**Hand-over: swing-out rotor for the benchtop microcentrifuge**

The customer's diagnostic labs spin infectious samples. Their angled rotors smear pellets up the tube wall, so they want a swing-out rotor with a wind shield and an aerosol-tight lid.

**Use**
- 24 closed tubes a run, 1.5 or 2 mL: body 10.8 mm, rim 13 x 1.2 mm, length 39 to 40.6 mm, up to 3.5 g each when filled.
- At least 14,000 x g at the tube tip at the drive's top speed, 12,700 rpm. Tubes within 5 degrees of level.
- About 12,000 runs in its life, at -10 to 40 °C.
- One gloved hand locks or opens the lid in half a turn or less, with under 1.5 N m.
- The lid must pass the bioseal test of IEC 61010-2-020.
- Tube carriers lift out without tools. Everything is washed with neutral detergent or 70% ethanol and autoclaved at 121 °C for 20 minutes.

**Fit**
- Motor shaft: cone 16 mm at its large end, taper 1 in 4 on diameter, 24 mm long. An M8 thread above it ends 38.5 mm over the large end.
- Fixed and freed from above with the lab's 5 mm hexagon key, at 5 N m, without a puller.
- Room: 215 mm across and 95 mm up from the cone's large end; nothing below it.
- At most 2 kg without tubes, as staff lift it out one-handed.

**Business**
- 500 a year, at a factory cost of about €450.
- Our precision machine shop makes it. There is no money for dedicated dies or moulds, and one fitter assembles it without a press.

**Design reasoning**

## What 12,700 rpm does to a tube

The speed is 1,330 rad/s, so ω² = 1.77 × 10⁶. For 14,000 x g the tube tip must run at 14,000 × 9.81 / 1.77 × 10⁶ = 78 mm or more. The room ends at 107 mm. Every gram at 70 mm radius pulls 124 N, so the carriers must be light and the radius no larger than the layout needs.

I hold mean section stresses under a third of yield because of the 12,000 starts and stops: about 333 MPa for 17-4PH aged to H1025, 168 for 7075-T6 and 92 for 6061-T6.

## Sharing 24 tubes among carriers

I choose six buckets of four, hung between the arms of a yoke inside a bowl that turns with them.

| Choice | Alternative | Why it loses |
|---|---|---|
| Six buckets of four | 24 single carriers | With pivots as far out as the room allows, about 77 mm, the pitch is 20 mm. A 13 mm rim leaves 7 mm for a prong and two pins |
| | Four buckets of six | Half as much load again on each pin: about 216 MPa on the same 2.7 x 9 mm seat, over 168 |
| Pins fixed in the yoke, grooves in the bucket | Pins pressed into the bucket | Only 6 mm stands between the bores, too little for a 9 mm pin |
| Seal on the bowl's upright wall | Face seal on the rim | The joint may open by up to 0.5 mm at speed (estimate). That is all the squeeze of a 2.5 mm cord |
| Quarter-turn lock | Single-start thread, 1.5 pitch | The seal goes 3 mm into the bowl: two turns, against half a turn allowed |
| Steel yoke | 7075 aluminium | The prong eye sees about 236 MPa, over 168 |
| | Titanium | Saves mass that the 2 kg limit doesn't ask for, and costs more |
| Spun bowl | Turned from solid | Starts as nearly 4 kg of bar; the €450 aim rules it out |

## Bucket, pin and prong

A bucket weighs about 35 g, and 49 g with four tubes. Its centre of mass lies about 7 mm below the pivots, so at speed it runs at 70 mm. Each pin then takes 0.049 × 1.77 × 10⁶ × 0.070 / 2 = 3.0 kN. I design for 3.5 kN.

- **Seat.** A pin bears over 2.7 mm of a 9 mm groove: 3,500 / 24.3 = 144 MPa.
- **Pin.** The load acts 2.0 mm from the hole's support: 3,500 × 2.0 / 41.6 = 168 MPa in the 7.5 mm shank. The fillet raises this locally.
- **Prong.** Through the eye, 6.5 x 11 mm of steel remains. Pull gives 49 MPa. Bending, from a load 7 mm off the prong's middle, gives 187. With the prong's own pull I estimate 325.

The grooves are closed at the top and open at the foot, so a bucket lifts straight off. With greased pins (friction 0.1) it stops 0.1 × 4.5 / 7 rad, or 3.7 degrees, short of level.

The pivot radius comes from tool access. Each pin hole is reamed from outside, past the next bucket's prong. At 63 mm that prong's corner stands 4.5 mm from the reamer's axis, and the reamer needs 3.75. Below about 61.5 mm, with the prongs moved in to match, it would foul. With the pivots at 63 mm, the tip of a 40 mm tube runs at 88.8 mm.

## Keeping aerosol in

The chamber is a ring round the hub, so the key's passage and the shaft stay outside it. Four silicone O-rings close it: lid to bowl, knob to lid, knob to hub, and hub to bowl floor. The rim seal is stretched 3% into the lid's groove and squeezed 19% against the wall, whatever the lid's exact height.

The swinging feet decide the bowl's size. Their 6 mm rounds pass the wall and floor with about 2 mm to spare, and the lid's lip with just over 1 mm.

## A quarter turn that stays shut

Three 3 mm pins in the knob run in spiral grooves in the hub's neck. The grooves drop the lid 9.8 mm in 90 degrees, steeply at first and gently where the seals resist. A 0.2 mm hump guards each end pocket. The seal on the hub's crown, squeezed 0.5 mm, is the spring that holds the pins there. On opening, the groove floors lift the lid out.

## Getting on and off the cone

A captive M8 nut in the hub takes the key, which also fits through the closed knob. The nut can rise 7.5 mm, so the hub comes within about 0.5 mm of its seat before the thread starts. On removal the nut meets its retaining ring with 0.5 mm of thread left, and that last part of a turn pushes the hub free.

## Pieces and how 500 a year are made

With no dies or moulds, everything comes from bar, plate or sheet.

| Piece | Material | Process | What it asks of the shape |
|---|---|---|---|
| Hub | 17-4PH | turned, grooves milled | cone, yoke seat and bowl spigot in one chucking |
| Yoke | 17-4PH | laser blank from aged plate, milled, reamed | round inside corners, a clear line to each pin hole |
| Pivot pin, 12 | 17-4PH | turned, aged, ground | fillet under the shoulder |
| Rotor nut | 303, nickel plated | turned, tapped, broached | chip room under the socket |
| Bowl | 6061-T6 | spun soft, heat treated, turned, anodised | large corner radius |
| Ring nut | 7075-T6 | turned, tapped, drilled, anodised | spanner holes |
| Bucket, 6 | 7075-T6 | milled, reamed, anodised | round-ended grooves |
| Lid | 6061-T6 | turned, hard anodised | seal groove open to the outside |
| Knob | 6061-T6 | turned, fluted, drilled, anodised | flutes of the cutter's radius |

Bought: O-rings, three M3 x 8 screws, three 3 x 8 dowel pins, a bore snap ring, a self-locking spiral ring for the knob, and a PTFE slip washer.

## Assembly by one fitter

1. Chill the pivot pins in liquid nitrogen and slide them by hand into the warm yoke.
2. Shrink the yoke on the hub and fit the three screws.
3. Drop in the rotor nut and fit its snap ring.
4. Fit the floor seal, bowl and ring nut, then balance this body in two planes.
5. Fit neck seal, dowels, washer and outer O-ring to the knob. Put the rim seal on the lid, pass the knob through, and wind on the spiral ring.
6. Grease the pivots, grooves and seals, and hang the buckets, matched in sets of six.

## Check against the brief

| Target | Verdict |
|---|---|
| 24 tubes, both kinds | Met: 11 mm bores, 39.5 deep; the longest tube reaches 39.4 below its rim |
| 14,000 x g | Met: 16,000 |
| Within 5 degrees of level | 3.7 worked out; to be tested, as it depends on grease |
| 3.5 g a place | Met only in the mean sections of seat (144 of 168 MPa) and pin (168 of 333); the prong's 325 of 333 MPa is an estimate, to be worked out in full and tested, as are the edges and the pin's fillet |
| 12,000 runs | To be tested |
| Lid in half a turn, under 1.5 N m | 90 degrees, met; torque estimated at 1.1 N m, to be tested; one-handed missed, as the other hand must hold the bowl still. Before release the buyer must confirm that the drive can hold its shaft against 1.5 N m while the lid is turned, or the lid needs a new lock, which the model lacks: it still has the quarter-turn lock described here |
| IEC bioseal test | To be tested |
| Carriers out without tools | Met |
| -10 to 40 °C, washing, autoclave | Materials suit; repeated autoclaving to be tested |
| Shaft and 5 mm key, no puller | Fits; 5 N m pulls about 5 / (0.2 × 0.008) = 3.1 kN, only 85 MPa in the M8 thread; release on 0.5 mm of thread to be tested |
| 215 x 95 mm, nothing below | Met: 193 x 84 mm |
| 2 kg | Met: 1.8 kg |
| €450 | Not costed: shop hours and bought parts must be priced before release; served by the steel yoke and spun bowl |
| No dedicated dies or moulds | Met; the bowl needs only a turned former for spinning |
| One fitter, no press | Pivot pins and yoke go together by heat and cold; pushing the three dowels into the knob with a vice is to be tested |

**Weak spots.** Contact edges exceed my third of yield, though not yield itself. I estimate 240 to 305 MPa at the edge of a bucket's seat and about 460 at the mouth of a prong's eye. This is the price of small, removable buckets, and it stays open: the fatigue life at these edges and at the pin's fillet must be worked out, and the seats, eyes or fillet enlarged if it falls short of 12,000 runs. A cycle test must then set the service life. A bucket that breaks off at 12,700 rpm could hurt someone and free infectious samples. Before release, buckets, pins and yoke must therefore outlast 12,000 runs with a margin in that test, and the centrifuge's casing must be shown to stop a bucket let go at full speed. Pivots, lock grooves and seals also need fresh grease after each wash or autoclaving.

design.py (build123d, millimetres) builds the pieces and their assembly, and ends with product, the parts list, where each made piece names the folder of its shop programs. Its other words: bodies: what moves as one, the first standing still; joins: how the copies of a body hold; joints: a tree, each at 0 in the pose drawn; after: joints that move first; holds_by: the pair that keeps a setting, or hand, or load; lifts_off: kept on by its weight, or free to be pulled out; loose: taken away before the rest moves; flexible: thin and springy; stops: copies that meet at the end of a range; order: each copy with the way it comes from, and how far; show: about six seconds of the product at work; prop: only held or worked on; hosted: borne by the machine named in part_of; part_of: the larger machine; in_place: wound, tied or threaded where it sits; yearly: how many are made in a year; spec: the ratings, loads, sizes and flows of such a product; turn: leaves its place by turning.

FILE: design.py
"""Swing-out microcentrifuge rotor, 24 x 1.5/2 mL, with wind shield and aerosol-tight lid."""
from math import cos, hypot, radians, sin, sqrt, tan

from build123d import *


EDGE, BURR = 0.4, 0.2  # broken edges, and those of thin rims

# Tubes (tube 1.5) and buckets
PIVOT_R, PLACES = 63, 6
TUBE_D, TUBE_L, TUBE_CONE, RIM_D, RIM_T, CAP_T = 10.8, 40, 18, 13, 1.2, 2
BORE_D, BORE_LEAD, BORE_ROUND = 11, 0.5, 5  # tube 1.5 hole and tube 2 hole
BORE_DEPTH = 39.5  # conical and round tubes up to 40.6 long hang by their rims
BORE_X, BORE_Y, LOBE_R, WAIST_R = 17 / 2, 14.5 / 2, 6.5, 5
BUCKET_TOP, BUCKET_Y = 13, 15.8
BORE_FLOOR = BUCKET_TOP - BORE_DEPTH
BUCKET_FOOT, FOOT_ROUND = BORE_FLOOR - 1, 6  # the round foot swings clear of bowl and lid
PIVOT_D, HANGER_Y, HANGER_ROUND = 9, 11.4, 1.5  # hanger grooves, closed at the top and greased
FLARE_W, FLARE_H = 12, 6  # their mouths
CORE_D, CORE_DEPTH = 9.5, 39  # lightening hole from below

# Yoke; u runs outward along the middle of a pocket, v across it
YOKE_TOP, YOKE_T = 46, 14
YOKE_BORE, BORE_BEVEL = 34, 0.5  # the bevel clears the corner under the hub's flange
PIVOT_Z, PITCH = YOKE_TOP - YOKE_T / 2, 360 / PLACES
POCKET_U, POCKET_ROUND, ARM_W = 27.5, 10, 8.5
BAY_U, BAY_V, BAY_ROUND = 52, 19.5, 8
PRONG_ROOT, PRONG_TIP, PRONG_IN, PRONG_OUT, PRONG_ROUND, TIP_BEVEL = 55.5, 71, 16, 27, 1, 2
FORK_R, FORK_ROUND = 63.5, 3.5  # inside corners of a cutter's radius
SCREW_R, SCREW_ANGLES, SCREW_D, SCREW_L = 20.5, (30, 150, 270), 3, 8
TAP_DRILL, TAP_DEPTH = 2.5, 9

# Pivot pins: gauged to their holes and chilled in liquid nitrogen, they slide from the pockets into the warm yoke by hand;
# the spin holds each against its shoulder
PIN_HOLE, PIN_CROWN = 7.5, 1
PIN_ROUND, PIN_SINK = 0.5, 8.4  # the countersink on the pocket side clears the fillet under the shoulder
SHANK_R, TRUNNION_R = (PIN_HOLE + 0.01) / 2, (PIVOT_D - 0.04) / 2
PIN_TAPER = 0.01  # back taper, so that the trunnion bears evenly as the prong gives
PIN_TIP, PIN_NOSE = HANGER_Y + 0.1, HANGER_ROUND + 0.1  # the ends of two pins locate a bucket, clear of its grooves' corners

# Bowl and ring nut
BOWL_R, BOWL_H, BOWL_T, BOWL_ROUND = 96.5, 50, 1.7, 28
FLOOR_T = 2.5  # with stock for balancing
SEAT_R = BOWL_R - BOWL_T  # the rim seal bears on the upright wall, so the spin can't wedge the lid up
LEAD_W, LEAD_H = 0.55, 2  # 15 degree lead-in for the rim seal
RING_D, RING_T, SPANNER_R, SPANNER_D = 56, 5, 21, 4  # tightened to 30 N m, with the yoke held by its arms
SPIGOT_D, SPIGOT_PITCH, SPIGOT_THREAD, BOWL_HOLE = 22, 1, 5.4, 22.03  # M22 x 1
RIM_Z, FLOOR_Z = RING_T + BOWL_H, RING_T + FLOOR_T

# Hub
FLANGE_D, FLANGE_T, SCREW_HOLE, SCREW_SINK, SCREW_SINK_H = 50, 5, 3.4, 6.5, 3.2
FLANGE_Z = YOKE_TOP + FLANGE_T
NECK_D, CAM_Z, CROWN_D, HUB_TOP = 30, 70.5, 23, 72.5
HUB_BORE, HUB_MOUTH, MOUTH_H = 15, 19, 3.5
HUB_SEAT_D, FOOT_D, STEM_D = YOKE_BORE + 0.04, 33, 22  # the yoke is shrunk on, and stays tight at top speed
CONE_D, CONE_L, SHAFT_HOLE, NUT_Z = 16, 24, 10, 30  # for the motor's 1 in 4 cone
GLAND_R, GLAND_W, GLAND_DEPTH = 14, 2.4, 1.2  # for the floor seal

# Lid lock: three greased spiral grooves in the hub, three pins in the knob
LOCK_ENTRY, LOCK_TURN, LOCK_STEP, LOCK_Z, LOCK_W = 330, 90, 10, 62, 4
LID_DIP = 0.2  # the hump before the end of each groove
LOCK_TRACK = (12.4, 9.8, 7.2, 4.7, 3, 2.1, 1.5, 0.9, 0.25, -LID_DIP, 0)  # a pin's rise at each step: flat where the seals resist
LOCK_PIN_D, LOCK_PIN_L, LOCK_PIN_HOLE, LOCK_PIN_SINK = 3, 8, 2.98, 3.3
LOCK_PIN_R = 11.8  # pressed in until they meet a setting plug in the knob's bore

# Rotor nut, M8, captive under a snap ring SB 15
NUT_D, NUT_L, NUT_THREAD, NUT_PITCH, NUT_SINK = 14.6, 18, 8, 1.25, 9
NUT_TAP_DRILL, NUT_DRILLED, NUT_TAPPED = 6.8, 12, 10
NUT_FLOAT = 7.5  # of 8 engaged: the nut rides up as the hub goes on its cone, and its last half turn off jacks the hub free
KEY_AF = 5.05  # for a 5 mm hexagon key
CLIP_Z, CLIP_GROOVE_D, CLIP_GROOVE_W, CLIP_W, CLIP_T = NUT_Z + NUT_L + NUT_FLOAT, 15.6, 1.1, 1.3, 1

# Lid; its edge goes into the bowl
LID_R, DISH_R, DISH_Z, DECK_Z = SEAT_R - 0.1, 29, 18.5, 22.5
SEAL_CORD, SEAL_GROOVE_W = 2.5, 3.3
SEAL_BORE = 2 * (SEAT_R - 2)  # the ring is stretched 3% into its groove, and squeezed 19%, at top speed 18%
LIP_IN, LIP_OUT, LIP_T, LID_T = 92, 94.4, 1, 2  # the lip clears the swung buckets
LID_BORE, BOSS_R, BOSS_Z, UNDER_ROUND = 40, 23, 10.5, 3
BRIM_Z, LID_Z = LIP_T + SEAL_GROOVE_W, RIM_Z - 6  # locked, the ring's middle lies 1 below the bowl's lead-in; the joint opens 0.5 at most
LEAN, LEAN_TOWARD, LID_LIFT = 21.3, -21, 75

# Knob
KNOB_D, KNOB_H, KEY_HOLE = 48, 16, 11
CUP_MOUTH, CUP_D, CUP_BEVEL, CUP_FLOOR, CUP_ROUND = 44, 39, 1.5, 10, 2
FLUTES, FLUTE_R, FLUTE_DEPTH, FLUTE_H = 8, 30, 2.5, 12
WASHER_D, WASHER_T, WASHER_BORE = 50, 0.5, 40.2
KNOB_Z = DISH_Z + WASHER_T
SLEEVE_D, SLEEVE_L = LID_BORE - 0.1, 12.5
PILOT_D, PILOT_L, SLEEVE_BORE = NECK_D + 0.08, 7, NECK_D + 1.5  # the pilot centres it on the grooved part of the neck, where air gets past
O_CORD, O_GROOVE_W, O_ROOT, O_Z = 1.5, 2, 37.5, -2.7  # knob seal, above the pins' holes
# The neck seal lands on the hub's crown in the last 0.5 mm, so no air is trapped; squeezed 20%, it is the spring behind the humps
NECK_CORD, NECK_ROOT, NECK_GROOVE_W, NECK_LIP = 2.5, 24, 2.1, CROWN_D + 0.3
SHOULDER_Z, CEILING = CAM_Z + 0.5 - LID_Z - KNOB_Z, HUB_TOP + 0.8 * NECK_CORD - LID_Z - KNOB_Z
SNAP_GROOVE_D, SNAP_GROOVE_W, SNAP_W, SNAP_T = 37.5, 1.85, 4, 1.7  # DIN 471 groove; a self-locking spiral ring, as an open one would fly out
SNAP_Z = BOSS_Z - KNOB_Z - 0.1 - SNAP_GROOVE_W

# Turned outlines, as corners (radius, height)
PIN_TRUNNION = [(TRUNNION_R, PIN_TIP), (TRUNNION_R - PIN_TAPER, PRONG_IN)]
PIN_SHANK = [(SHANK_R, PRONG_IN), (SHANK_R, PRONG_OUT - BURR), (SHANK_R - EDGE, PRONG_OUT + EDGE), (SHANK_R / 2, PRONG_OUT + PIN_CROWN)]
HUB_FOOT = [(SPIGOT_D / 2 - 0.7, 0), (SPIGOT_D / 2, 0.7), (SPIGOT_D / 2, FLOOR_Z), (FOOT_D / 2 - EDGE, FLOOR_Z), (FOOT_D / 2, FLOOR_Z + EDGE)]
HUB_STEM = [(FOOT_D / 2, 10), (STEM_D / 2, 17), (STEM_D / 2, 27), (FOOT_D / 2, YOKE_TOP - YOKE_T - 1)]
HUB_SEAT = [(HUB_SEAT_D / 2, YOKE_TOP - YOKE_T + 0.5), (HUB_SEAT_D / 2, YOKE_TOP)]
HUB_NECK = [(FLANGE_D / 2, YOKE_TOP), (FLANGE_D / 2, FLANGE_Z - EDGE), (FLANGE_D / 2 - EDGE, FLANGE_Z), (NECK_D / 2, FLANGE_Z),
            (NECK_D / 2, CAM_Z - 1), (NECK_D / 2 - 1, CAM_Z), (CROWN_D / 2, CAM_Z), (CROWN_D / 2, HUB_TOP - BURR), (CROWN_D / 2 - BURR, HUB_TOP)]
HUB_WELL = [(HUB_MOUTH / 2, HUB_TOP), (HUB_BORE / 2, HUB_TOP - MOUTH_H), (HUB_BORE / 2, NUT_Z)]
HUB_CONE = [(SHAFT_HOLE / 2, NUT_Z), (SHAFT_HOLE / 2, CONE_L), (CONE_D / 2, 0)]
LID_EDGE = [(LIP_OUT - 0.6, 0), (LIP_OUT, 0.6), (LIP_OUT, LIP_T), (SEAL_BORE / 2, LIP_T), (SEAL_BORE / 2, BRIM_Z),
            (LID_R - BURR, BRIM_Z), (LID_R, BRIM_Z + BURR)]
LID_TOP = [(LID_R, 7), (91.5, 8), (73, 17.5), (65.5, DECK_Z)]
LID_DISH = [(42, DECK_Z), (DISH_R, DISH_Z), (LID_BORE / 2 + 0.3, DISH_Z), (LID_BORE / 2, DISH_Z - 0.8), (LID_BORE / 2, BOSS_Z)]
LID_UNDER = [(BOSS_R, BOSS_Z), (BOSS_R, DISH_Z - 2.5), (DISH_R, DISH_Z - 2.5), (43, DECK_Z - LID_T), (64.5, DECK_Z - LID_T),
             (72, 15.7), (81.5, BOSS_Z), (LIP_IN - 1, 5.3), (LIP_IN, 4.3), (LIP_IN, EDGE), (LIP_IN + EDGE, 0)]
KNOB_BORE = [(SLEEVE_BORE / 2 + 1, -SLEEVE_L), (SLEEVE_BORE / 2, 1 - SLEEVE_L), (SLEEVE_BORE / 2, SHOULDER_Z - PILOT_L - 2), (PILOT_D / 2, SHOULDER_Z - PILOT_L),
             (PILOT_D / 2, SHOULDER_Z), (NECK_LIP / 2 + EDGE, SHOULDER_Z), (NECK_LIP / 2, SHOULDER_Z + EDGE), (NECK_LIP / 2, CEILING), (KEY_HOLE / 2, CEILING)]
KNOB_CUP = [(CUP_MOUTH / 2, KNOB_H), (CUP_D / 2, KNOB_H - CUP_BEVEL), (CUP_D / 2, CUP_FLOOR), (KEY_HOLE / 2 + EDGE, CUP_FLOOR), (KEY_HOLE / 2, CUP_FLOOR - EDGE)]
KNOB_GRIP = [(KNOB_D / 2 - EDGE, KNOB_H), (KNOB_D / 2, KNOB_H - EDGE), (KNOB_D / 2, 0)]
KNOB_SLEEVE = [(SLEEVE_D / 2 - EDGE, -SLEEVE_L), (SLEEVE_D / 2, 1 - SLEEVE_L), (SLEEVE_D / 2, 0)]

# Places
POCKETS = [Rot(0, 0, PITCH * k) * Pos(PIVOT_R, 0, 0) for k in range(PLACES)]
PIN_AXES = [pocket * Rot(side, 0, 0) for pocket in POCKETS for side in (90, -90)]  # z runs from a bucket into its prong
SCREWS = [Rot(0, 0, angle) * Pos(SCREW_R, 0, 0) for angle in SCREW_ANGLES]
BORES = [Pos(x * BORE_X, y * BORE_Y) for x, y in ((1, 1), (-1, 1), (-1, -1), (1, -1))]
LOCK_PINS = [Rot(0, 0, LOCK_ENTRY + 120 * k) * Pos(LOCK_PIN_R, 0, LOCK_Z - LID_Z - KNOB_Z) * Rot(0, 90, 0) for k in range(3)]
UP, DOWN = (Align.CENTER, Align.CENTER, Align.MIN), (Align.CENTER, Align.CENTER, Align.MAX)


def turned(outline):
    """A body of revolution about z."""
    with BuildPart(mode=Mode.PRIVATE) as body:
        with BuildSketch(Plane.XZ):
            Polygon(*outline, align=None)
        revolve(axis=Axis.Z)
    return body.part


def band(inner_d, outer_d, z, height):
    """A plain ring, from z upward."""
    return turned([(inner_d / 2, z), (outer_d / 2, z), (outer_d / 2, z + height), (inner_d / 2, z + height)])


def circle_at(body, r, z):
    """The edge that a corner of a turned outline makes."""
    return body.edges().filter_by(GeomType.CIRCLE).sort_by_distance((-r, 0, z))[0]


def yoke_corners(place):
    """Corners (point, radius) round one pocket, anticlockwise from the floor of one fork to the next."""
    s, c = sin(radians(PITCH / 2)), cos(radians(PITCH / 2))
    side = [(POCKET_U, (POCKET_U * s - ARM_W / 2) / c, POCKET_ROUND), ((BAY_V * c + ARM_W / 2) / s, BAY_V, BAY_ROUND),
            (BAY_U, BAY_V, FORK_ROUND), (PRONG_ROOT, PRONG_IN, PRONG_ROUND), (PRONG_TIP, PRONG_IN, PRONG_ROUND),
            (PRONG_TIP, PRONG_OUT, PRONG_ROUND), ((FORK_R - PRONG_OUT * s) / c, PRONG_OUT, FORK_ROUND)]
    both = [(u, -v, r) for u, v, r in reversed(side)] + side
    return [(Vector(u, v).rotate(Axis.Z, PITCH * place), r) for u, v, r in both]


def make_yoke():
    """Six forked arms; the origin is at the height of the pivots."""
    points, radii = zip(*[corner for place in range(PLACES) for corner in yoke_corners(place)])
    with BuildPart() as yoke:
        with BuildSketch():
            with BuildLine():
                FilletPolyline(*points, radius=radii, close=True)
            make_face()
        extrude(amount=YOKE_T / 2, both=True)
        with Locations((0, 0, YOKE_T / 2)):
            CounterSinkHole(YOKE_BORE / 2, YOKE_BORE / 2 + BORE_BEVEL, counter_sink_angle=90)
        with PolarLocations(PRONG_TIP, PLACES), Locations(Pos(0, 0, YOKE_T / 2) * Rot(0, 45, 0)):  # bevelled prong tips
            Box(TIP_BEVEL * sqrt(2), 2 * PRONG_OUT + 2, TIP_BEVEL * sqrt(2), mode=Mode.SUBTRACT)
        with Locations(*[axis * Pos(0, 0, PRONG_IN) * Rot(180, 0, 0) for axis in PIN_AXES]):
            CounterSinkHole(PIN_HOLE / 2, PIN_SINK / 2, PRONG_OUT - PRONG_IN + 2, 90)
        with Locations(*[Pos(0, 0, YOKE_T / 2) * screw for screw in SCREWS]):
            Hole(SCREW_D / 2, TAP_DEPTH)
            Hole(TAP_DRILL / 2, YOKE_T)
    return yoke.part


def make_pivot_pin():
    """The origin is in the middle of the pocket that it points into."""
    with BuildPart() as pin:
        add(turned([(0, PIN_TIP), *PIN_TRUNNION, *PIN_SHANK, (0, PRONG_OUT + PIN_CROWN)]))
        fillet(circle_at(pin, *PIN_TRUNNION[0]), PIN_NOSE)
        fillet(circle_at(pin, *PIN_SHANK[0]), PIN_ROUND)
    return pin.part


def bucket_plan():
    """Four lobes, crowned toward the prongs and waisted on the other two sides."""
    lobe, crown = Vector(BORE_X, BORE_Y), BUCKET_Y - BORE_Y - LOBE_R
    waist = Vector(BORE_X + sqrt((LOBE_R + WAIST_R) ** 2 - BORE_Y ** 2), 0)
    side = Vector(0, BORE_Y - (BORE_X ** 2 - crown ** 2) / (2 * crown))  # centres of the arcs that the lobe meets
    start, end = lobe + (waist - lobe).normalized() * LOBE_R, lobe + (lobe - side).normalized() * LOBE_R
    with BuildSketch(mode=Mode.PRIVATE) as plan:
        with BuildLine():
            mirror(RadiusArc(start, end, -LOBE_R), Plane.XZ)
            RadiusArc((start.X, -start.Y), start, WAIST_R)
            mirror(about=Plane.YZ)
            mirror(ThreePointArc(end, (0, BUCKET_Y), (-end.X, end.Y)), Plane.XZ)
        make_face()
    return plan.sketch


def hanger_groove():
    """A round seat, straight flanks and a flared mouth that runs out past the foot."""
    flank = [(PIVOT_D / 2, 0), (PIVOT_D / 2, BUCKET_FOOT + FLARE_H), (FLARE_W / 2, BUCKET_FOOT), (FLARE_W / 2, BUCKET_FOOT - 2)]
    with BuildPart(mode=Mode.PRIVATE) as groove:
        with BuildSketch(Plane.XZ.offset(HANGER_Y)):
            Circle(PIVOT_D / 2)
            Polygon(*[(-x, z) for x, z in flank], *flank[::-1], align=None)
        extrude(amount=BUCKET_Y - HANGER_Y + 1)
        fillet(groove.edges().group_by(Axis.Y)[-1], HANGER_ROUND)
    return groove.part


def make_bucket():
    """The origin is on the pivot axis, which runs along y."""
    with BuildPart() as bore:
        with Locations((0, 0, BORE_FLOOR)):
            Cylinder(BORE_D / 2, BORE_DEPTH, align=UP)
        fillet(bore.edges().sort_by(Axis.Z)[0], BORE_ROUND)
        with Locations((0, 0, BUCKET_TOP)):
            Cone(BORE_D / 2, BORE_D / 2 + BORE_LEAD, BORE_LEAD, align=DOWN)
    with BuildPart() as bucket:
        with BuildSketch(Plane.XY.offset(BUCKET_FOOT)):
            add(bucket_plan())
        extrude(amount=BUCKET_TOP - BUCKET_FOOT)
        fillet(bucket.edges().group_by(Axis.Z)[0], FOOT_ROUND)
        with PolarLocations(0, 2):
            add(hanger_groove(), mode=Mode.SUBTRACT)
        with Locations(*BORES):
            add(bore.part, mode=Mode.SUBTRACT)
        with Locations((0, 0, BUCKET_FOOT)):
            Cylinder(CORE_D / 2, CORE_DEPTH, align=UP, mode=Mode.SUBTRACT)
    return bucket.part


def lock_groove():
    """One spiral groove: it falls clockwise from the hub's shoulder, under a hump, to a round end; the pin runs along its roof."""
    r, deep, play = (CROWN_D + NECK_D) / 4, NECK_D - CROWN_D, (LOCK_W - LOCK_PIN_D) / 2
    with BuildPart(mode=Mode.PRIVATE) as groove:
        for step, (rise, after) in enumerate(zip(LOCK_TRACK, (*LOCK_TRACK[1:], 0)), -1):
            slant = hypot(1, (rise - after) / (r * radians(LOCK_STEP)))
            with BuildSketch(Plane.XZ.rotated((0, 0, -step * LOCK_STEP))), Locations((r, LOCK_Z + rise - play * slant)):
                Rectangle(deep, LOCK_W * slant)
        loft()
        with Locations(Rot(0, 0, -LOCK_TURN) * Pos(r, 0, LOCK_Z - play) * Rot(0, 90, 180)):  # half round, so that the ramp off the hump stays
            Cylinder(LOCK_W / 2, deep, arc_size=180, align=(Align.CENTER, Align.MIN, Align.CENTER))
        with Locations(Rot(0, 0, -LOCK_STEP) * Pos(r, 0, CAM_Z)):  # blunts the tip of the land above it
            Box(deep, LOCK_W, LOCK_W)
        Cylinder(CROWN_D / 2, 2 * HUB_TOP, align=UP, mode=Mode.SUBTRACT)
    return groove.part


def make_hub():
    with BuildPart() as hub:
        add(turned([*HUB_FOOT, *HUB_STEM, *HUB_SEAT, *HUB_NECK, *HUB_WELL, *HUB_CONE]))
        add(band(HUB_BORE - 1, CLIP_GROOVE_D, CLIP_Z, CLIP_GROOVE_W), mode=Mode.SUBTRACT)
        add(band(2 * GLAND_R - GLAND_W, 2 * GLAND_R + GLAND_W, FLOOR_Z, GLAND_DEPTH), mode=Mode.SUBTRACT)
        with PolarLocations(0, len(LOCK_PINS), LOCK_ENTRY):
            add(lock_groove(), mode=Mode.SUBTRACT)
        with Locations(*[Pos(0, 0, FLANGE_Z) * screw for screw in SCREWS]):
            CounterBoreHole(SCREW_HOLE / 2, SCREW_SINK / 2, SCREW_SINK_H, FLANGE_T)
    return hub.part


def make_rotor_nut():
    with BuildPart() as nut:
        Cylinder(NUT_D / 2, NUT_L, align=UP)
        chamfer(nut.edges().filter_by(GeomType.CIRCLE), EDGE / 2)
        with Locations(Rot(180, 0, 0)):
            CounterSinkHole(NUT_THREAD / 2, NUT_SINK / 2, NUT_TAPPED, 90)
        Cylinder(NUT_TAP_DRILL / 2, NUT_DRILLED, align=UP, mode=Mode.SUBTRACT)
        with BuildSketch():
            RegularPolygon(KEY_AF / 2, 6, major_radius=False)
        extrude(amount=NUT_L, mode=Mode.SUBTRACT)
    return nut.part


def make_bowl():
    with BuildPart() as bowl:
        Cylinder(BOWL_R, BOWL_H, align=UP)
        with Locations((0, 0, FLOOR_T)):
            Cylinder(SEAT_R, BOWL_H, align=UP, mode=Mode.SUBTRACT)
        fillet(circle_at(bowl, SEAT_R, FLOOR_T), BOWL_ROUND - FLOOR_T)
        fillet(circle_at(bowl, BOWL_R, 0), BOWL_ROUND)
        chamfer(circle_at(bowl, BOWL_R, BOWL_H), BURR)
        with Locations((0, 0, BOWL_H)):
            Cone(SEAT_R, SEAT_R + LEAD_W, LEAD_H, align=DOWN, mode=Mode.SUBTRACT)
        with Locations((0, 0, FLOOR_T)):  # the bevel clears the corner under the hub's shoulder
            CounterSinkHole(BOWL_HOLE / 2, BOWL_HOLE / 2 + EDGE, FLOOR_T + 1, 90)
    return bowl.part


def make_ring_nut():
    with BuildPart() as nut:
        Cylinder(RING_D / 2, RING_T, align=UP)
        chamfer(nut.edges().filter_by(GeomType.CIRCLE), EDGE)
        Hole(SPIGOT_D / 2)
        with PolarLocations(SPANNER_R, 2):
            Hole(SPANNER_D / 2)
    return nut.part


def make_lid():
    """The origin is in the plane of the lip under the rim seal."""
    with BuildPart() as lid:
        add(turned([*LID_EDGE, *LID_TOP, *LID_DISH, *LID_UNDER]))
        fillet([circle_at(lid, *LID_UNDER[k]) for k in (1, 3, 4)], UNDER_ROUND)  # hollow corners of the underside
    return lid.part


def make_knob():
    """The origin is on the face that bears on the slip washer."""
    with BuildPart() as knob:
        add(turned([*KNOB_BORE, *KNOB_CUP[::-1], *KNOB_GRIP, *KNOB_SLEEVE[::-1]]))
        fillet(circle_at(knob, CUP_D / 2, CUP_FLOOR), CUP_ROUND)
        add(band(O_ROOT, KNOB_D, O_Z - O_GROOVE_W / 2, O_GROOVE_W), mode=Mode.SUBTRACT)
        add(band(CROWN_D, NECK_ROOT, CEILING - NECK_GROOVE_W, NECK_GROOVE_W), mode=Mode.SUBTRACT)
        add(band(SNAP_GROOVE_D, KNOB_D, SNAP_Z, SNAP_GROOVE_W), mode=Mode.SUBTRACT)
        with Locations((0, 0, KNOB_H / 2)), PolarLocations(KNOB_D / 2 - FLUTE_DEPTH + FLUTE_R, FLUTES):
            Cylinder(FLUTE_R, FLUTE_H, mode=Mode.SUBTRACT)
        with Locations(*[pin * Pos(0, 0, LID_BORE / 2 - LOCK_PIN_R) for pin in LOCK_PINS]):
            CounterSinkHole(LOCK_PIN_HOLE / 2, LOCK_PIN_SINK / 2, LOCK_PIN_L, 90)
    return knob.part


def make_slip_washer():
    with BuildPart() as washer:
        Cylinder(WASHER_D / 2, WASHER_T, align=UP)
        Hole(WASHER_BORE / 2)
    return washer.part


def make_tube():
    """Closed snap-cap tube, 1.5 mL; the origin is under its rim."""
    tip, top = RIM_T - TUBE_L, RIM_T + CAP_T
    with BuildPart() as tube:
        add(turned([(0, tip), (1.2, tip + 0.3), (2, tip + 1.5), (TUBE_D / 2, tip + TUBE_CONE), (TUBE_D / 2, 0), (RIM_D / 2, 0),
                    (RIM_D / 2, top), (4, top), (2.5, top - 0.5), (0, top - 0.5)]))
        with BuildSketch(Plane.XY.offset(top)):  # thumb tab
            Polygon((-4.5, 4.6), (-8.2, 2.2), (-8.2, -2.2), (-4.5, -4.6), align=None)
        extrude(amount=-CAP_T)
        with Locations((7, 0, top)):  # hinge
            Box(2.4, 4, 2, align=DOWN)
    return tube.part


def make_flange_screw():
    """ISO 4762."""
    with BuildPart() as screw:
        Cylinder(2.75, SCREW_D, align=UP)
        Cylinder(SCREW_D / 2, SCREW_L, align=DOWN)
        with BuildSketch(Plane.XY.offset(SCREW_D)):
            RegularPolygon(1.25, 6, major_radius=False)
        extrude(amount=-1.5, mode=Mode.SUBTRACT)
    return screw.part


def make_lock_pin():
    """ISO 8734."""
    with BuildPart() as pin:
        Cylinder(LOCK_PIN_D / 2, LOCK_PIN_L, align=UP)
        chamfer(pin.edges().filter_by(GeomType.CIRCLE), 0.3)
    return pin.part


def make_o_ring(bore, cord):
    with BuildPart() as ring:
        Torus((bore + cord) / 2, cord / 2)
    return ring.part


def make_nut_snap_ring():
    with BuildPart() as ring:
        add(band(CLIP_GROOVE_D - 2 * CLIP_W, CLIP_GROOVE_D, 0, CLIP_T))
        with Locations((CLIP_GROOVE_D / 2, 0, 0)):  # gap
            Box(4 * CLIP_W, 3, 4 * CLIP_T, mode=Mode.SUBTRACT)
    return ring.part


def make_knob_snap_ring():
    with BuildPart() as ring:
        add(band(SNAP_GROOVE_D, SNAP_GROOVE_D + 2 * SNAP_W, 0, SNAP_T))
    return ring.part


sin_lean, cos_lean = sin(radians(LEAN)), cos(radians(LEAN))
uphill = RIM_Z / sin_lean - LID_EDGE[0][0]
away = sqrt((BOWL_R - BURR) ** 2 - LID_UNDER[-1][0] ** 2 + uphill ** 2) + uphill * cos_lean
LID_AT = Rot(0, 0, LEAN_TOWARD) * Pos(away, 0, LID_EDGE[0][0] * sin_lean) * Rot(0, LEAN, 0) * Rot(0, 0, -LEAN_TOWARD)
KNOB_AT, LID_UP = LID_AT * Pos(0, 0, KNOB_Z), LID_AT.z_axis.direction
CARRY_AXIS, chord = Vector(0, -1, 0).rotate(Axis.Z, LEAN_TOWARD), Vector(0, 0, LID_Z - LID_DIP) - LID_AT.position
CARRY_AT = LID_AT.position + chord / 2 + CARRY_AXIS.cross(chord) / (2 * tan(radians(LEAN / 2)))
BUCKETS = [Pos(0, 0, PIVOT_Z) * pocket for pocket in POCKETS]
TUBES = [bucket * bore * Pos(0, 0, BUCKET_TOP) for bucket in BUCKETS for bore in BORES]

if __name__ == "__main__":
    pivot_pin, bucket, tube, screw, lock_pin = make_pivot_pin(), make_bucket(), make_tube(), make_flange_screw(), make_lock_pin()
    assembly = Compound(children=[
        Pos(0, 0, 0) * make_hub(),  # Hub-1
        Pos(0, 0, PIVOT_Z) * make_yoke(),  # Yoke-1
        *[Pos(0, 0, PIVOT_Z) * axis * pivot_pin for axis in PIN_AXES],  # Pivot pin
        *[Pos(0, 0, FLANGE_Z - SCREW_SINK_H) * place * screw for place in SCREWS],  # Flange screw
        Pos(0, 0, NUT_Z) * make_rotor_nut(),  # Rotor nut-1
        Pos(0, 0, CLIP_Z) * make_nut_snap_ring(),  # Nut snap ring-1
        Pos(0, 0, FLOOR_Z + GLAND_DEPTH / 2) * make_o_ring(27, 1.5),  # Floor seal-1
        Pos(0, 0, RING_T) * make_bowl(),  # Bowl-1
        Pos(0, 0, 0) * make_ring_nut(),  # Ring nut-1
        *[place * bucket for place in BUCKETS],  # Bucket
        *[place * tube for place in TUBES],  # Tube
        LID_AT * make_lid(),  # Lid-1
        LID_AT * Pos(0, 0, BRIM_Z - SEAL_CORD / 2) * make_o_ring(SEAL_BORE, SEAL_CORD),  # Rim seal-1
        LID_AT * Pos(0, 0, DISH_Z) * make_slip_washer(),  # Slip washer-1
        KNOB_AT * make_knob(),  # Knob-1
        *[KNOB_AT * place * lock_pin for place in LOCK_PINS],  # Lock pin
        KNOB_AT * Pos(0, 0, O_Z) * make_o_ring(O_ROOT, O_CORD),  # Knob seal-1
        KNOB_AT * Pos(0, 0, CEILING - NECK_CORD / 2) * make_o_ring(NECK_ROOT - 2 * NECK_CORD, NECK_CORD),  # Neck seal-1
        KNOB_AT * Pos(0, 0, SNAP_Z) * make_knob_snap_ring(),  # Knob snap ring-1
    ])


def copies(name, places):
    return [f"{name}-{k + 1}" for k in range(len(places))]


def swing(angle):
    return {f"bucket {k + 1}.turn": angle for k in range(PLACES)}


BLACK, STEEL, RED_RUBBER = "#232528 anodised aluminium", "stainless steel", "#e8304a rubber"
SPIGOT = {"d": SPIGOT_D, "pitch": SPIGOT_PITCH, "from": [0, 0, 0]}
KNOB_HOLD, TUBE_HOLD = (KNOB_AT * Pos(0, 0, KNOB_H / 2)).position, (TUBES[13] * Pos(0, 0, CAP_T)).position
NUT_TURNS = 360 * NUT_FLOAT / NUT_PITCH
LOCK_LOAD = [["Knob seal-1", "Lid-1"], ["Lock pin-1", "Hub-1"], "drag of the rim seal and squeeze of the neck seal once the lid is on the bowl"]

product = {
    "name": "Swing-out microcentrifuge rotor, 24 x 1.5/2 mL",
    "yearly": 500,
    "part_of": "benchtop microcentrifuge",
    "pieces": {
        # All 17-4PH is aged to H1025
        "Hub": {"folder": "hub", "material": "stainless steel 17-4PH", "finish": STEEL, "threads": [{"male": True, **SPIGOT, "to": [0, 0, SPIGOT_THREAD]}]},
        "Yoke": {"folder": "yoke", "material": "stainless steel 17-4PH", "finish": STEEL},
        "Pivot pin": {"folder": "pivot_pin", "material": "stainless steel 17-4PH", "finish": STEEL},
        "Rotor nut": {"folder": "rotor_nut", "material": "stainless steel 303", "finish": "nickel"},
        "Bowl": {"folder": "bowl", "material": "aluminium 6061-T6", "finish": BLACK},
        "Ring nut": {"folder": "ring_nut", "material": "aluminium 7075-T6", "finish": BLACK, "threads": [{"male": False, **SPIGOT, "to": [0, 0, RING_T]}]},
        "Bucket": {"folder": "bucket", "material": "aluminium 7075-T6", "finish": "#0f4fa0 anodised aluminium"},
        "Lid": {"folder": "lid", "material": "aluminium 6061-T6", "finish": BLACK},
        "Knob": {"folder": "knob", "material": "aluminium 6061-T6", "finish": "#e0201a anodised aluminium"},
        "Slip washer": {"bought": "carbon-filled PTFE shim washer 40 x 50 x 0.5", "material": "PTFE", "finish": "black plastic"},
        "Flange screw": {"bought": "ISO4762 M3x8", "material": "stainless steel 316", "finish": STEEL},
        "Lock pin": {"bought": "hardened dowel pin ISO 8734 3 x 8", "material": "stainless steel 420", "finish": STEEL},
        "Nut snap ring": {"bought": "snap ring for bores SB 15", "material": "stainless spring steel 301", "finish": STEEL, "flexible": True},
        "Knob snap ring": {"bought": "self-locking spiral retaining ring for shafts, 40", "material": "stainless spring steel 301", "finish": STEEL, "flexible": True},
        # The seals are 50 Shore A, lightly greased, and drawn unsqueezed
        "Floor seal": {"bought": "ORING 27x1.5", "material": "silicone", "finish": RED_RUBBER},
        "Rim seal": {"bought": "ORING 180x2.5", "material": "silicone", "finish": RED_RUBBER},
        "Knob seal": {"bought": "ORING 37x1.5", "material": "silicone", "finish": RED_RUBBER},
        "Neck seal": {"bought": "ORING 19x2.5", "material": "silicone", "finish": RED_RUBBER},
        "Tube": {"bought": "microcentrifuge tube 1.5 mL, filled", "material": "PP medical", "finish": "#f4f2f2 plastic", "grams": 2.5, "prop": True},
    },
    "bodies": {
        "axis": ["Nut snap ring-1"],
        "rotor": ["Hub-1", "Yoke-1", *copies("Pivot pin", PIN_AXES), *copies("Flange screw", SCREWS), "Floor seal-1", "Bowl-1", "Ring nut-1"],
        "nut": ["Rotor nut-1"],
        **{f"bucket {k + 1}": [name] for k, name in enumerate(copies("Bucket", BUCKETS))},
        **{f"tube {k + 1}": [name] for k, name in enumerate(copies("Tube", TUBES))},
        "lid": ["Lid-1", "Rim seal-1"],
        # Washer and seals may slip on the knob as well as on the lid
        "knob": ["Knob-1", *copies("Lock pin", LOCK_PINS), "Slip washer-1", "Knob seal-1", "Neck seal-1", "Knob snap ring-1"],
    },
    "joins": [
        ["Hub-1", "Yoke-1", "press"], *[[pin, "Yoke-1", "press"] for pin in copies("Pivot pin", PIN_AXES)],
        *[[pin, "Knob-1", "press"] for pin in copies("Lock pin", LOCK_PINS)],
        ["Nut snap ring-1", "Hub-1", "snap"], ["Knob snap ring-1", "Knob-1", "snap"],  # the spiral ring is wound into its groove
        # Threads carry these loads; the glue is a thread locker
        ["Ring nut-1", "Hub-1", "glue"], *[[screw, "Yoke-1", "glue"] for screw in copies("Flange screw", SCREWS)],
    ],
    "joints": [
        {"name": "spin", "type": "hinge", "on": "axis", "moves": "rotor", "at": [0, 0, 0], "axis": [0, 0, 1], "hosted": True},
        {"name": "nut", "type": "screw", "on": "rotor", "moves": "nut", "at": [0, 0, NUT_Z], "axis": [0, 0, 1], "pitch": NUT_PITCH, "range": [0, NUT_TURNS],
         "hosted": True},  # on the motor's shaft
        # A bucket works from 0 to 90 degrees with its tubes in; it has no stop, and tipped past its range it slides off its pins
        *[{"name": f"bucket {k + 1}", "type": "turn-slide", "on": "rotor", "moves": f"bucket {k + 1}", "at": place.position, "axis": [0, 0, 1],
           "about": -place.y_axis.direction, "range": {"turn": [-100, 100], "slide": [0, 36]}, "lifts_off": True, "holds_by": "load",
           "after": {f"tube {4 * k + n}": 0 for n in (1, 2, 3, 4)}} for k, place in enumerate(BUCKETS)],
        *[{"name": f"tube {k + 1}", "type": "slide", "on": f"bucket {k // 4 + 1}", "moves": f"tube {k + 1}", "at": place.position, "axis": [0, 0, 1],
           "range": [0, TUBE_L], "loose": True, "after": {"lid.slide": LID_LIFT}} for k, place in enumerate(TUBES)],
        {"name": "lid", "type": "turn-slide", "on": "rotor", "moves": "lid", "at": CARRY_AT, "axis": [0, 0, 1], "about": CARRY_AXIS,
         "range": {"turn": [0, LEAN], "slide": [0, LID_LIFT]}, "loose": True, "after": {"lid.slide": LID_LIFT}},
        # Off the hub the knob turns all round; on it the grooves stop it at LOCK_TURN, and the humps hold it there
        {"name": "knob", "type": "hinge", "on": "lid", "moves": "knob", "at": KNOB_AT.position, "axis": -LID_UP, "holds_by": ["Knob seal-1", "Lid-1"]},
    ],
    "stops": [{"joint": "nut", "at": 0, "between": ["Rotor nut-1", "Hub-1"]}, {"joint": "nut", "at": NUT_TURNS, "between": ["Rotor nut-1", "Nut snap ring-1"]}],
    "order": [
        {"put": ["Yoke-1"]},
        *[{"put": [pin], "path": [-axis.z_axis.direction * 15, [0, 0, 20]]} for pin, axis in zip(copies("Pivot pin", PIN_AXES), PIN_AXES)],
        {"put": ["Hub-1"], "from": [0, 0, 1], "travel": 50},
        {"put": copies("Flange screw", SCREWS), "from": [0, 0, 1], "travel": 35},
        {"put": ["Rotor nut-1"], "from": [0, 0, 1], "travel": 45},
        {"put": ["Nut snap ring-1"], "from": [0, 0, 1], "travel": 25},
        {"put": ["Floor seal-1"], "from": [0, 0, -1], "travel": 12},
        {"put": ["Bowl-1"], "from": [0, 0, -1], "travel": 60},
        {"put": ["Ring nut-1"], "from": [0, 0, -1], "travel": 10},  # the body is now balanced as a whole, in two planes
        {"put": copies("Bucket", BUCKETS), "from": [0, 0, 1], "travel": 65},
        {"put": copies("Tube", TUBES), "from": [0, 0, 1], "travel": 62},
        {"group": "knob", "steps": [
            {"put": ["Knob-1"]},
            {"put": ["Neck seal-1"], "from": -LID_UP, "travel": 25},
            *[{"put": [pin], "from": (KNOB_AT * place).z_axis.direction, "travel": 15} for pin, place in zip(copies("Lock pin", LOCK_PINS), LOCK_PINS)],
            {"put": ["Slip washer-1"], "from": -LID_UP, "travel": 20},
            {"put": ["Knob seal-1"], "from": -LID_UP, "travel": 15}]},
        {"group": "lid", "steps": [
            {"put": ["Lid-1"]},
            {"put": ["Rim seal-1"], "from": -LID_UP, "travel": 8},
            {"put": ["@knob"], "from": LID_UP, "travel": 25},
            {"put": ["Knob snap ring-1"], "in_place": "wound"}]},
        {"put": ["@lid"], "from": [0, 0, 1], "travel": 80},
    ],
    "show": [
        {"move": {"lid.slide": LID_LIFT}, "seconds": 0.5},
        {"move": {"lid.turn": LEAN}, "seconds": 0.6},
        {"move": {"spin": 360, **swing(90)}, "seconds": 1.3},
        {"move": {"spin": 720, **swing(0)}, "seconds": 1.3},
        # The pins find the grooves, and run down them, under the humps and into the pockets
        *[{"move": {"lid.slide": rise + LID_DIP, "knob": LOCK_STEP * k}, "seconds": 0.08 if k else 0.6} for k, rise in enumerate(LOCK_TRACK[1:])],
        {"move": {"spin": 1440, **swing(90)}, "seconds": 1.3},
    ],
    "spec": {
        "mates": [["Bucket-1", "tube 1.5 hole"], ["Bucket-1", "tube 2 hole"]],
        "wetted": ["Tube-1", "Bucket-1", "Yoke-1", "Pivot pin-1", "Flange screw-1", "Hub-1", "Bowl-1", "Lid-1", "Knob-1", "Lock pin-1", "Knob snap ring-1",
                   "Floor seal-1", "Rim seal-1", "Knob seal-1", "Neck seal-1"],  # all but the tube only after a leak
        # It runs at up to 40 C, and 121 C is the autoclave; the mass is without tubes
        "meets": ["water", "ethanol", "autoclave"], "range_c": [-11, 121], "rpm": 12700, "rcf": 16049, "grams": 1800,
        "loads": [{"on": "Pivot pin-1", "newtons": 3500, "way": [1, 0, 0], "at": [PIVOT_R, -(PIN_TIP + PIN_NOSE + BUCKET_Y) / 2, PIVOT_Z]}],
        "acts": [
            # A hexagon key turns the nut
            {"act": "rotor fix", "joint": "nut", "from": NUT_TURNS, "to": 0, "grip": "Rotor nut-1", "at": [0, 0, NUT_Z + NUT_L], "hold": "Bowl-1",
             "by": [["Rotor nut-1", "Hub-1"], "thread and cone of the motor shaft"], "curve": [[NUT_TURNS, 20], [60, 60], [0, 5000]], "source": "worked"},
            {"act": "bucket hang", "joint": "bucket 4.slide", "from": 36, "to": 0, "grip": "Bucket-4", "at": [-PIVOT_R, 0, YOKE_TOP + 2], "hold": "Bowl-1",
             "by": [["Bucket-4", "Pivot pin-7"]], "curve": [[36, -0.43], [0, -0.43]], "source": "worked"},
            {"act": "test the swing", "joint": "bucket 4.turn", "from": 0, "to": 90, "grip": "Bucket-4", "at": [-PIVOT_R - BORE_X - LOBE_R, 0, YOKE_TOP + 4], "hold": "Bowl-1",
             "by": [["Bucket-4", "Pivot pin-7"]], "curve": [[0, 0.01], [45, 0.1], [90, 0.14]], "source": "worked"},
            {"act": "tube into hole", "joint": "tube 14", "from": TUBE_L, "to": 0, "grip": "Tube-14", "at": TUBE_HOLD, "hold": "Bucket-4",
             "by": [["Tube-14", "Bucket-4"]], "curve": [[TUBE_L, -0.025], [0, -0.025]], "source": "worked"},
            {"act": "lift", "joint": "lid.slide", "from": 0, "to": LID_LIFT, "grip": "Knob-1", "at": KNOB_HOLD, "hold": "Bowl-1",
             "by": [], "curve": [[0, 2.6], [LID_LIFT, 2.6]], "source": "worked"},
            {"act": "rotor lid", "joint": "knob", "from": 0, "to": LOCK_TURN, "grip": "Knob-1", "at": KNOB_HOLD, "hold": "Bowl-1",
             "by": LOCK_LOAD, "curve": [[0, 120], [30, 150], [45, 1050], [55, 1100], [65, 600], [80, 800], [86, 250], [LOCK_TURN, 1100]], "source": "worked"},
            {"act": "rotor lid open", "joint": "knob", "from": LOCK_TURN, "to": 0, "grip": "Knob-1", "at": KNOB_HOLD, "hold": "Bowl-1",
             "by": LOCK_LOAD, "curve": [[LOCK_TURN, 900], [80, 700], [70, 450], [45, 450], [30, 120], [0, 120]], "source": "worked"},
            {"act": "tube from hole", "joint": "tube 14", "from": 0, "to": TUBE_L, "grip": "Tube-14", "at": TUBE_HOLD, "hold": "Bucket-4",
             "by": [["Tube-14", "Bucket-4"]], "curve": [[0, 0.03], [TUBE_L, 0.025]], "source": "worked"},
        ],
    },
}
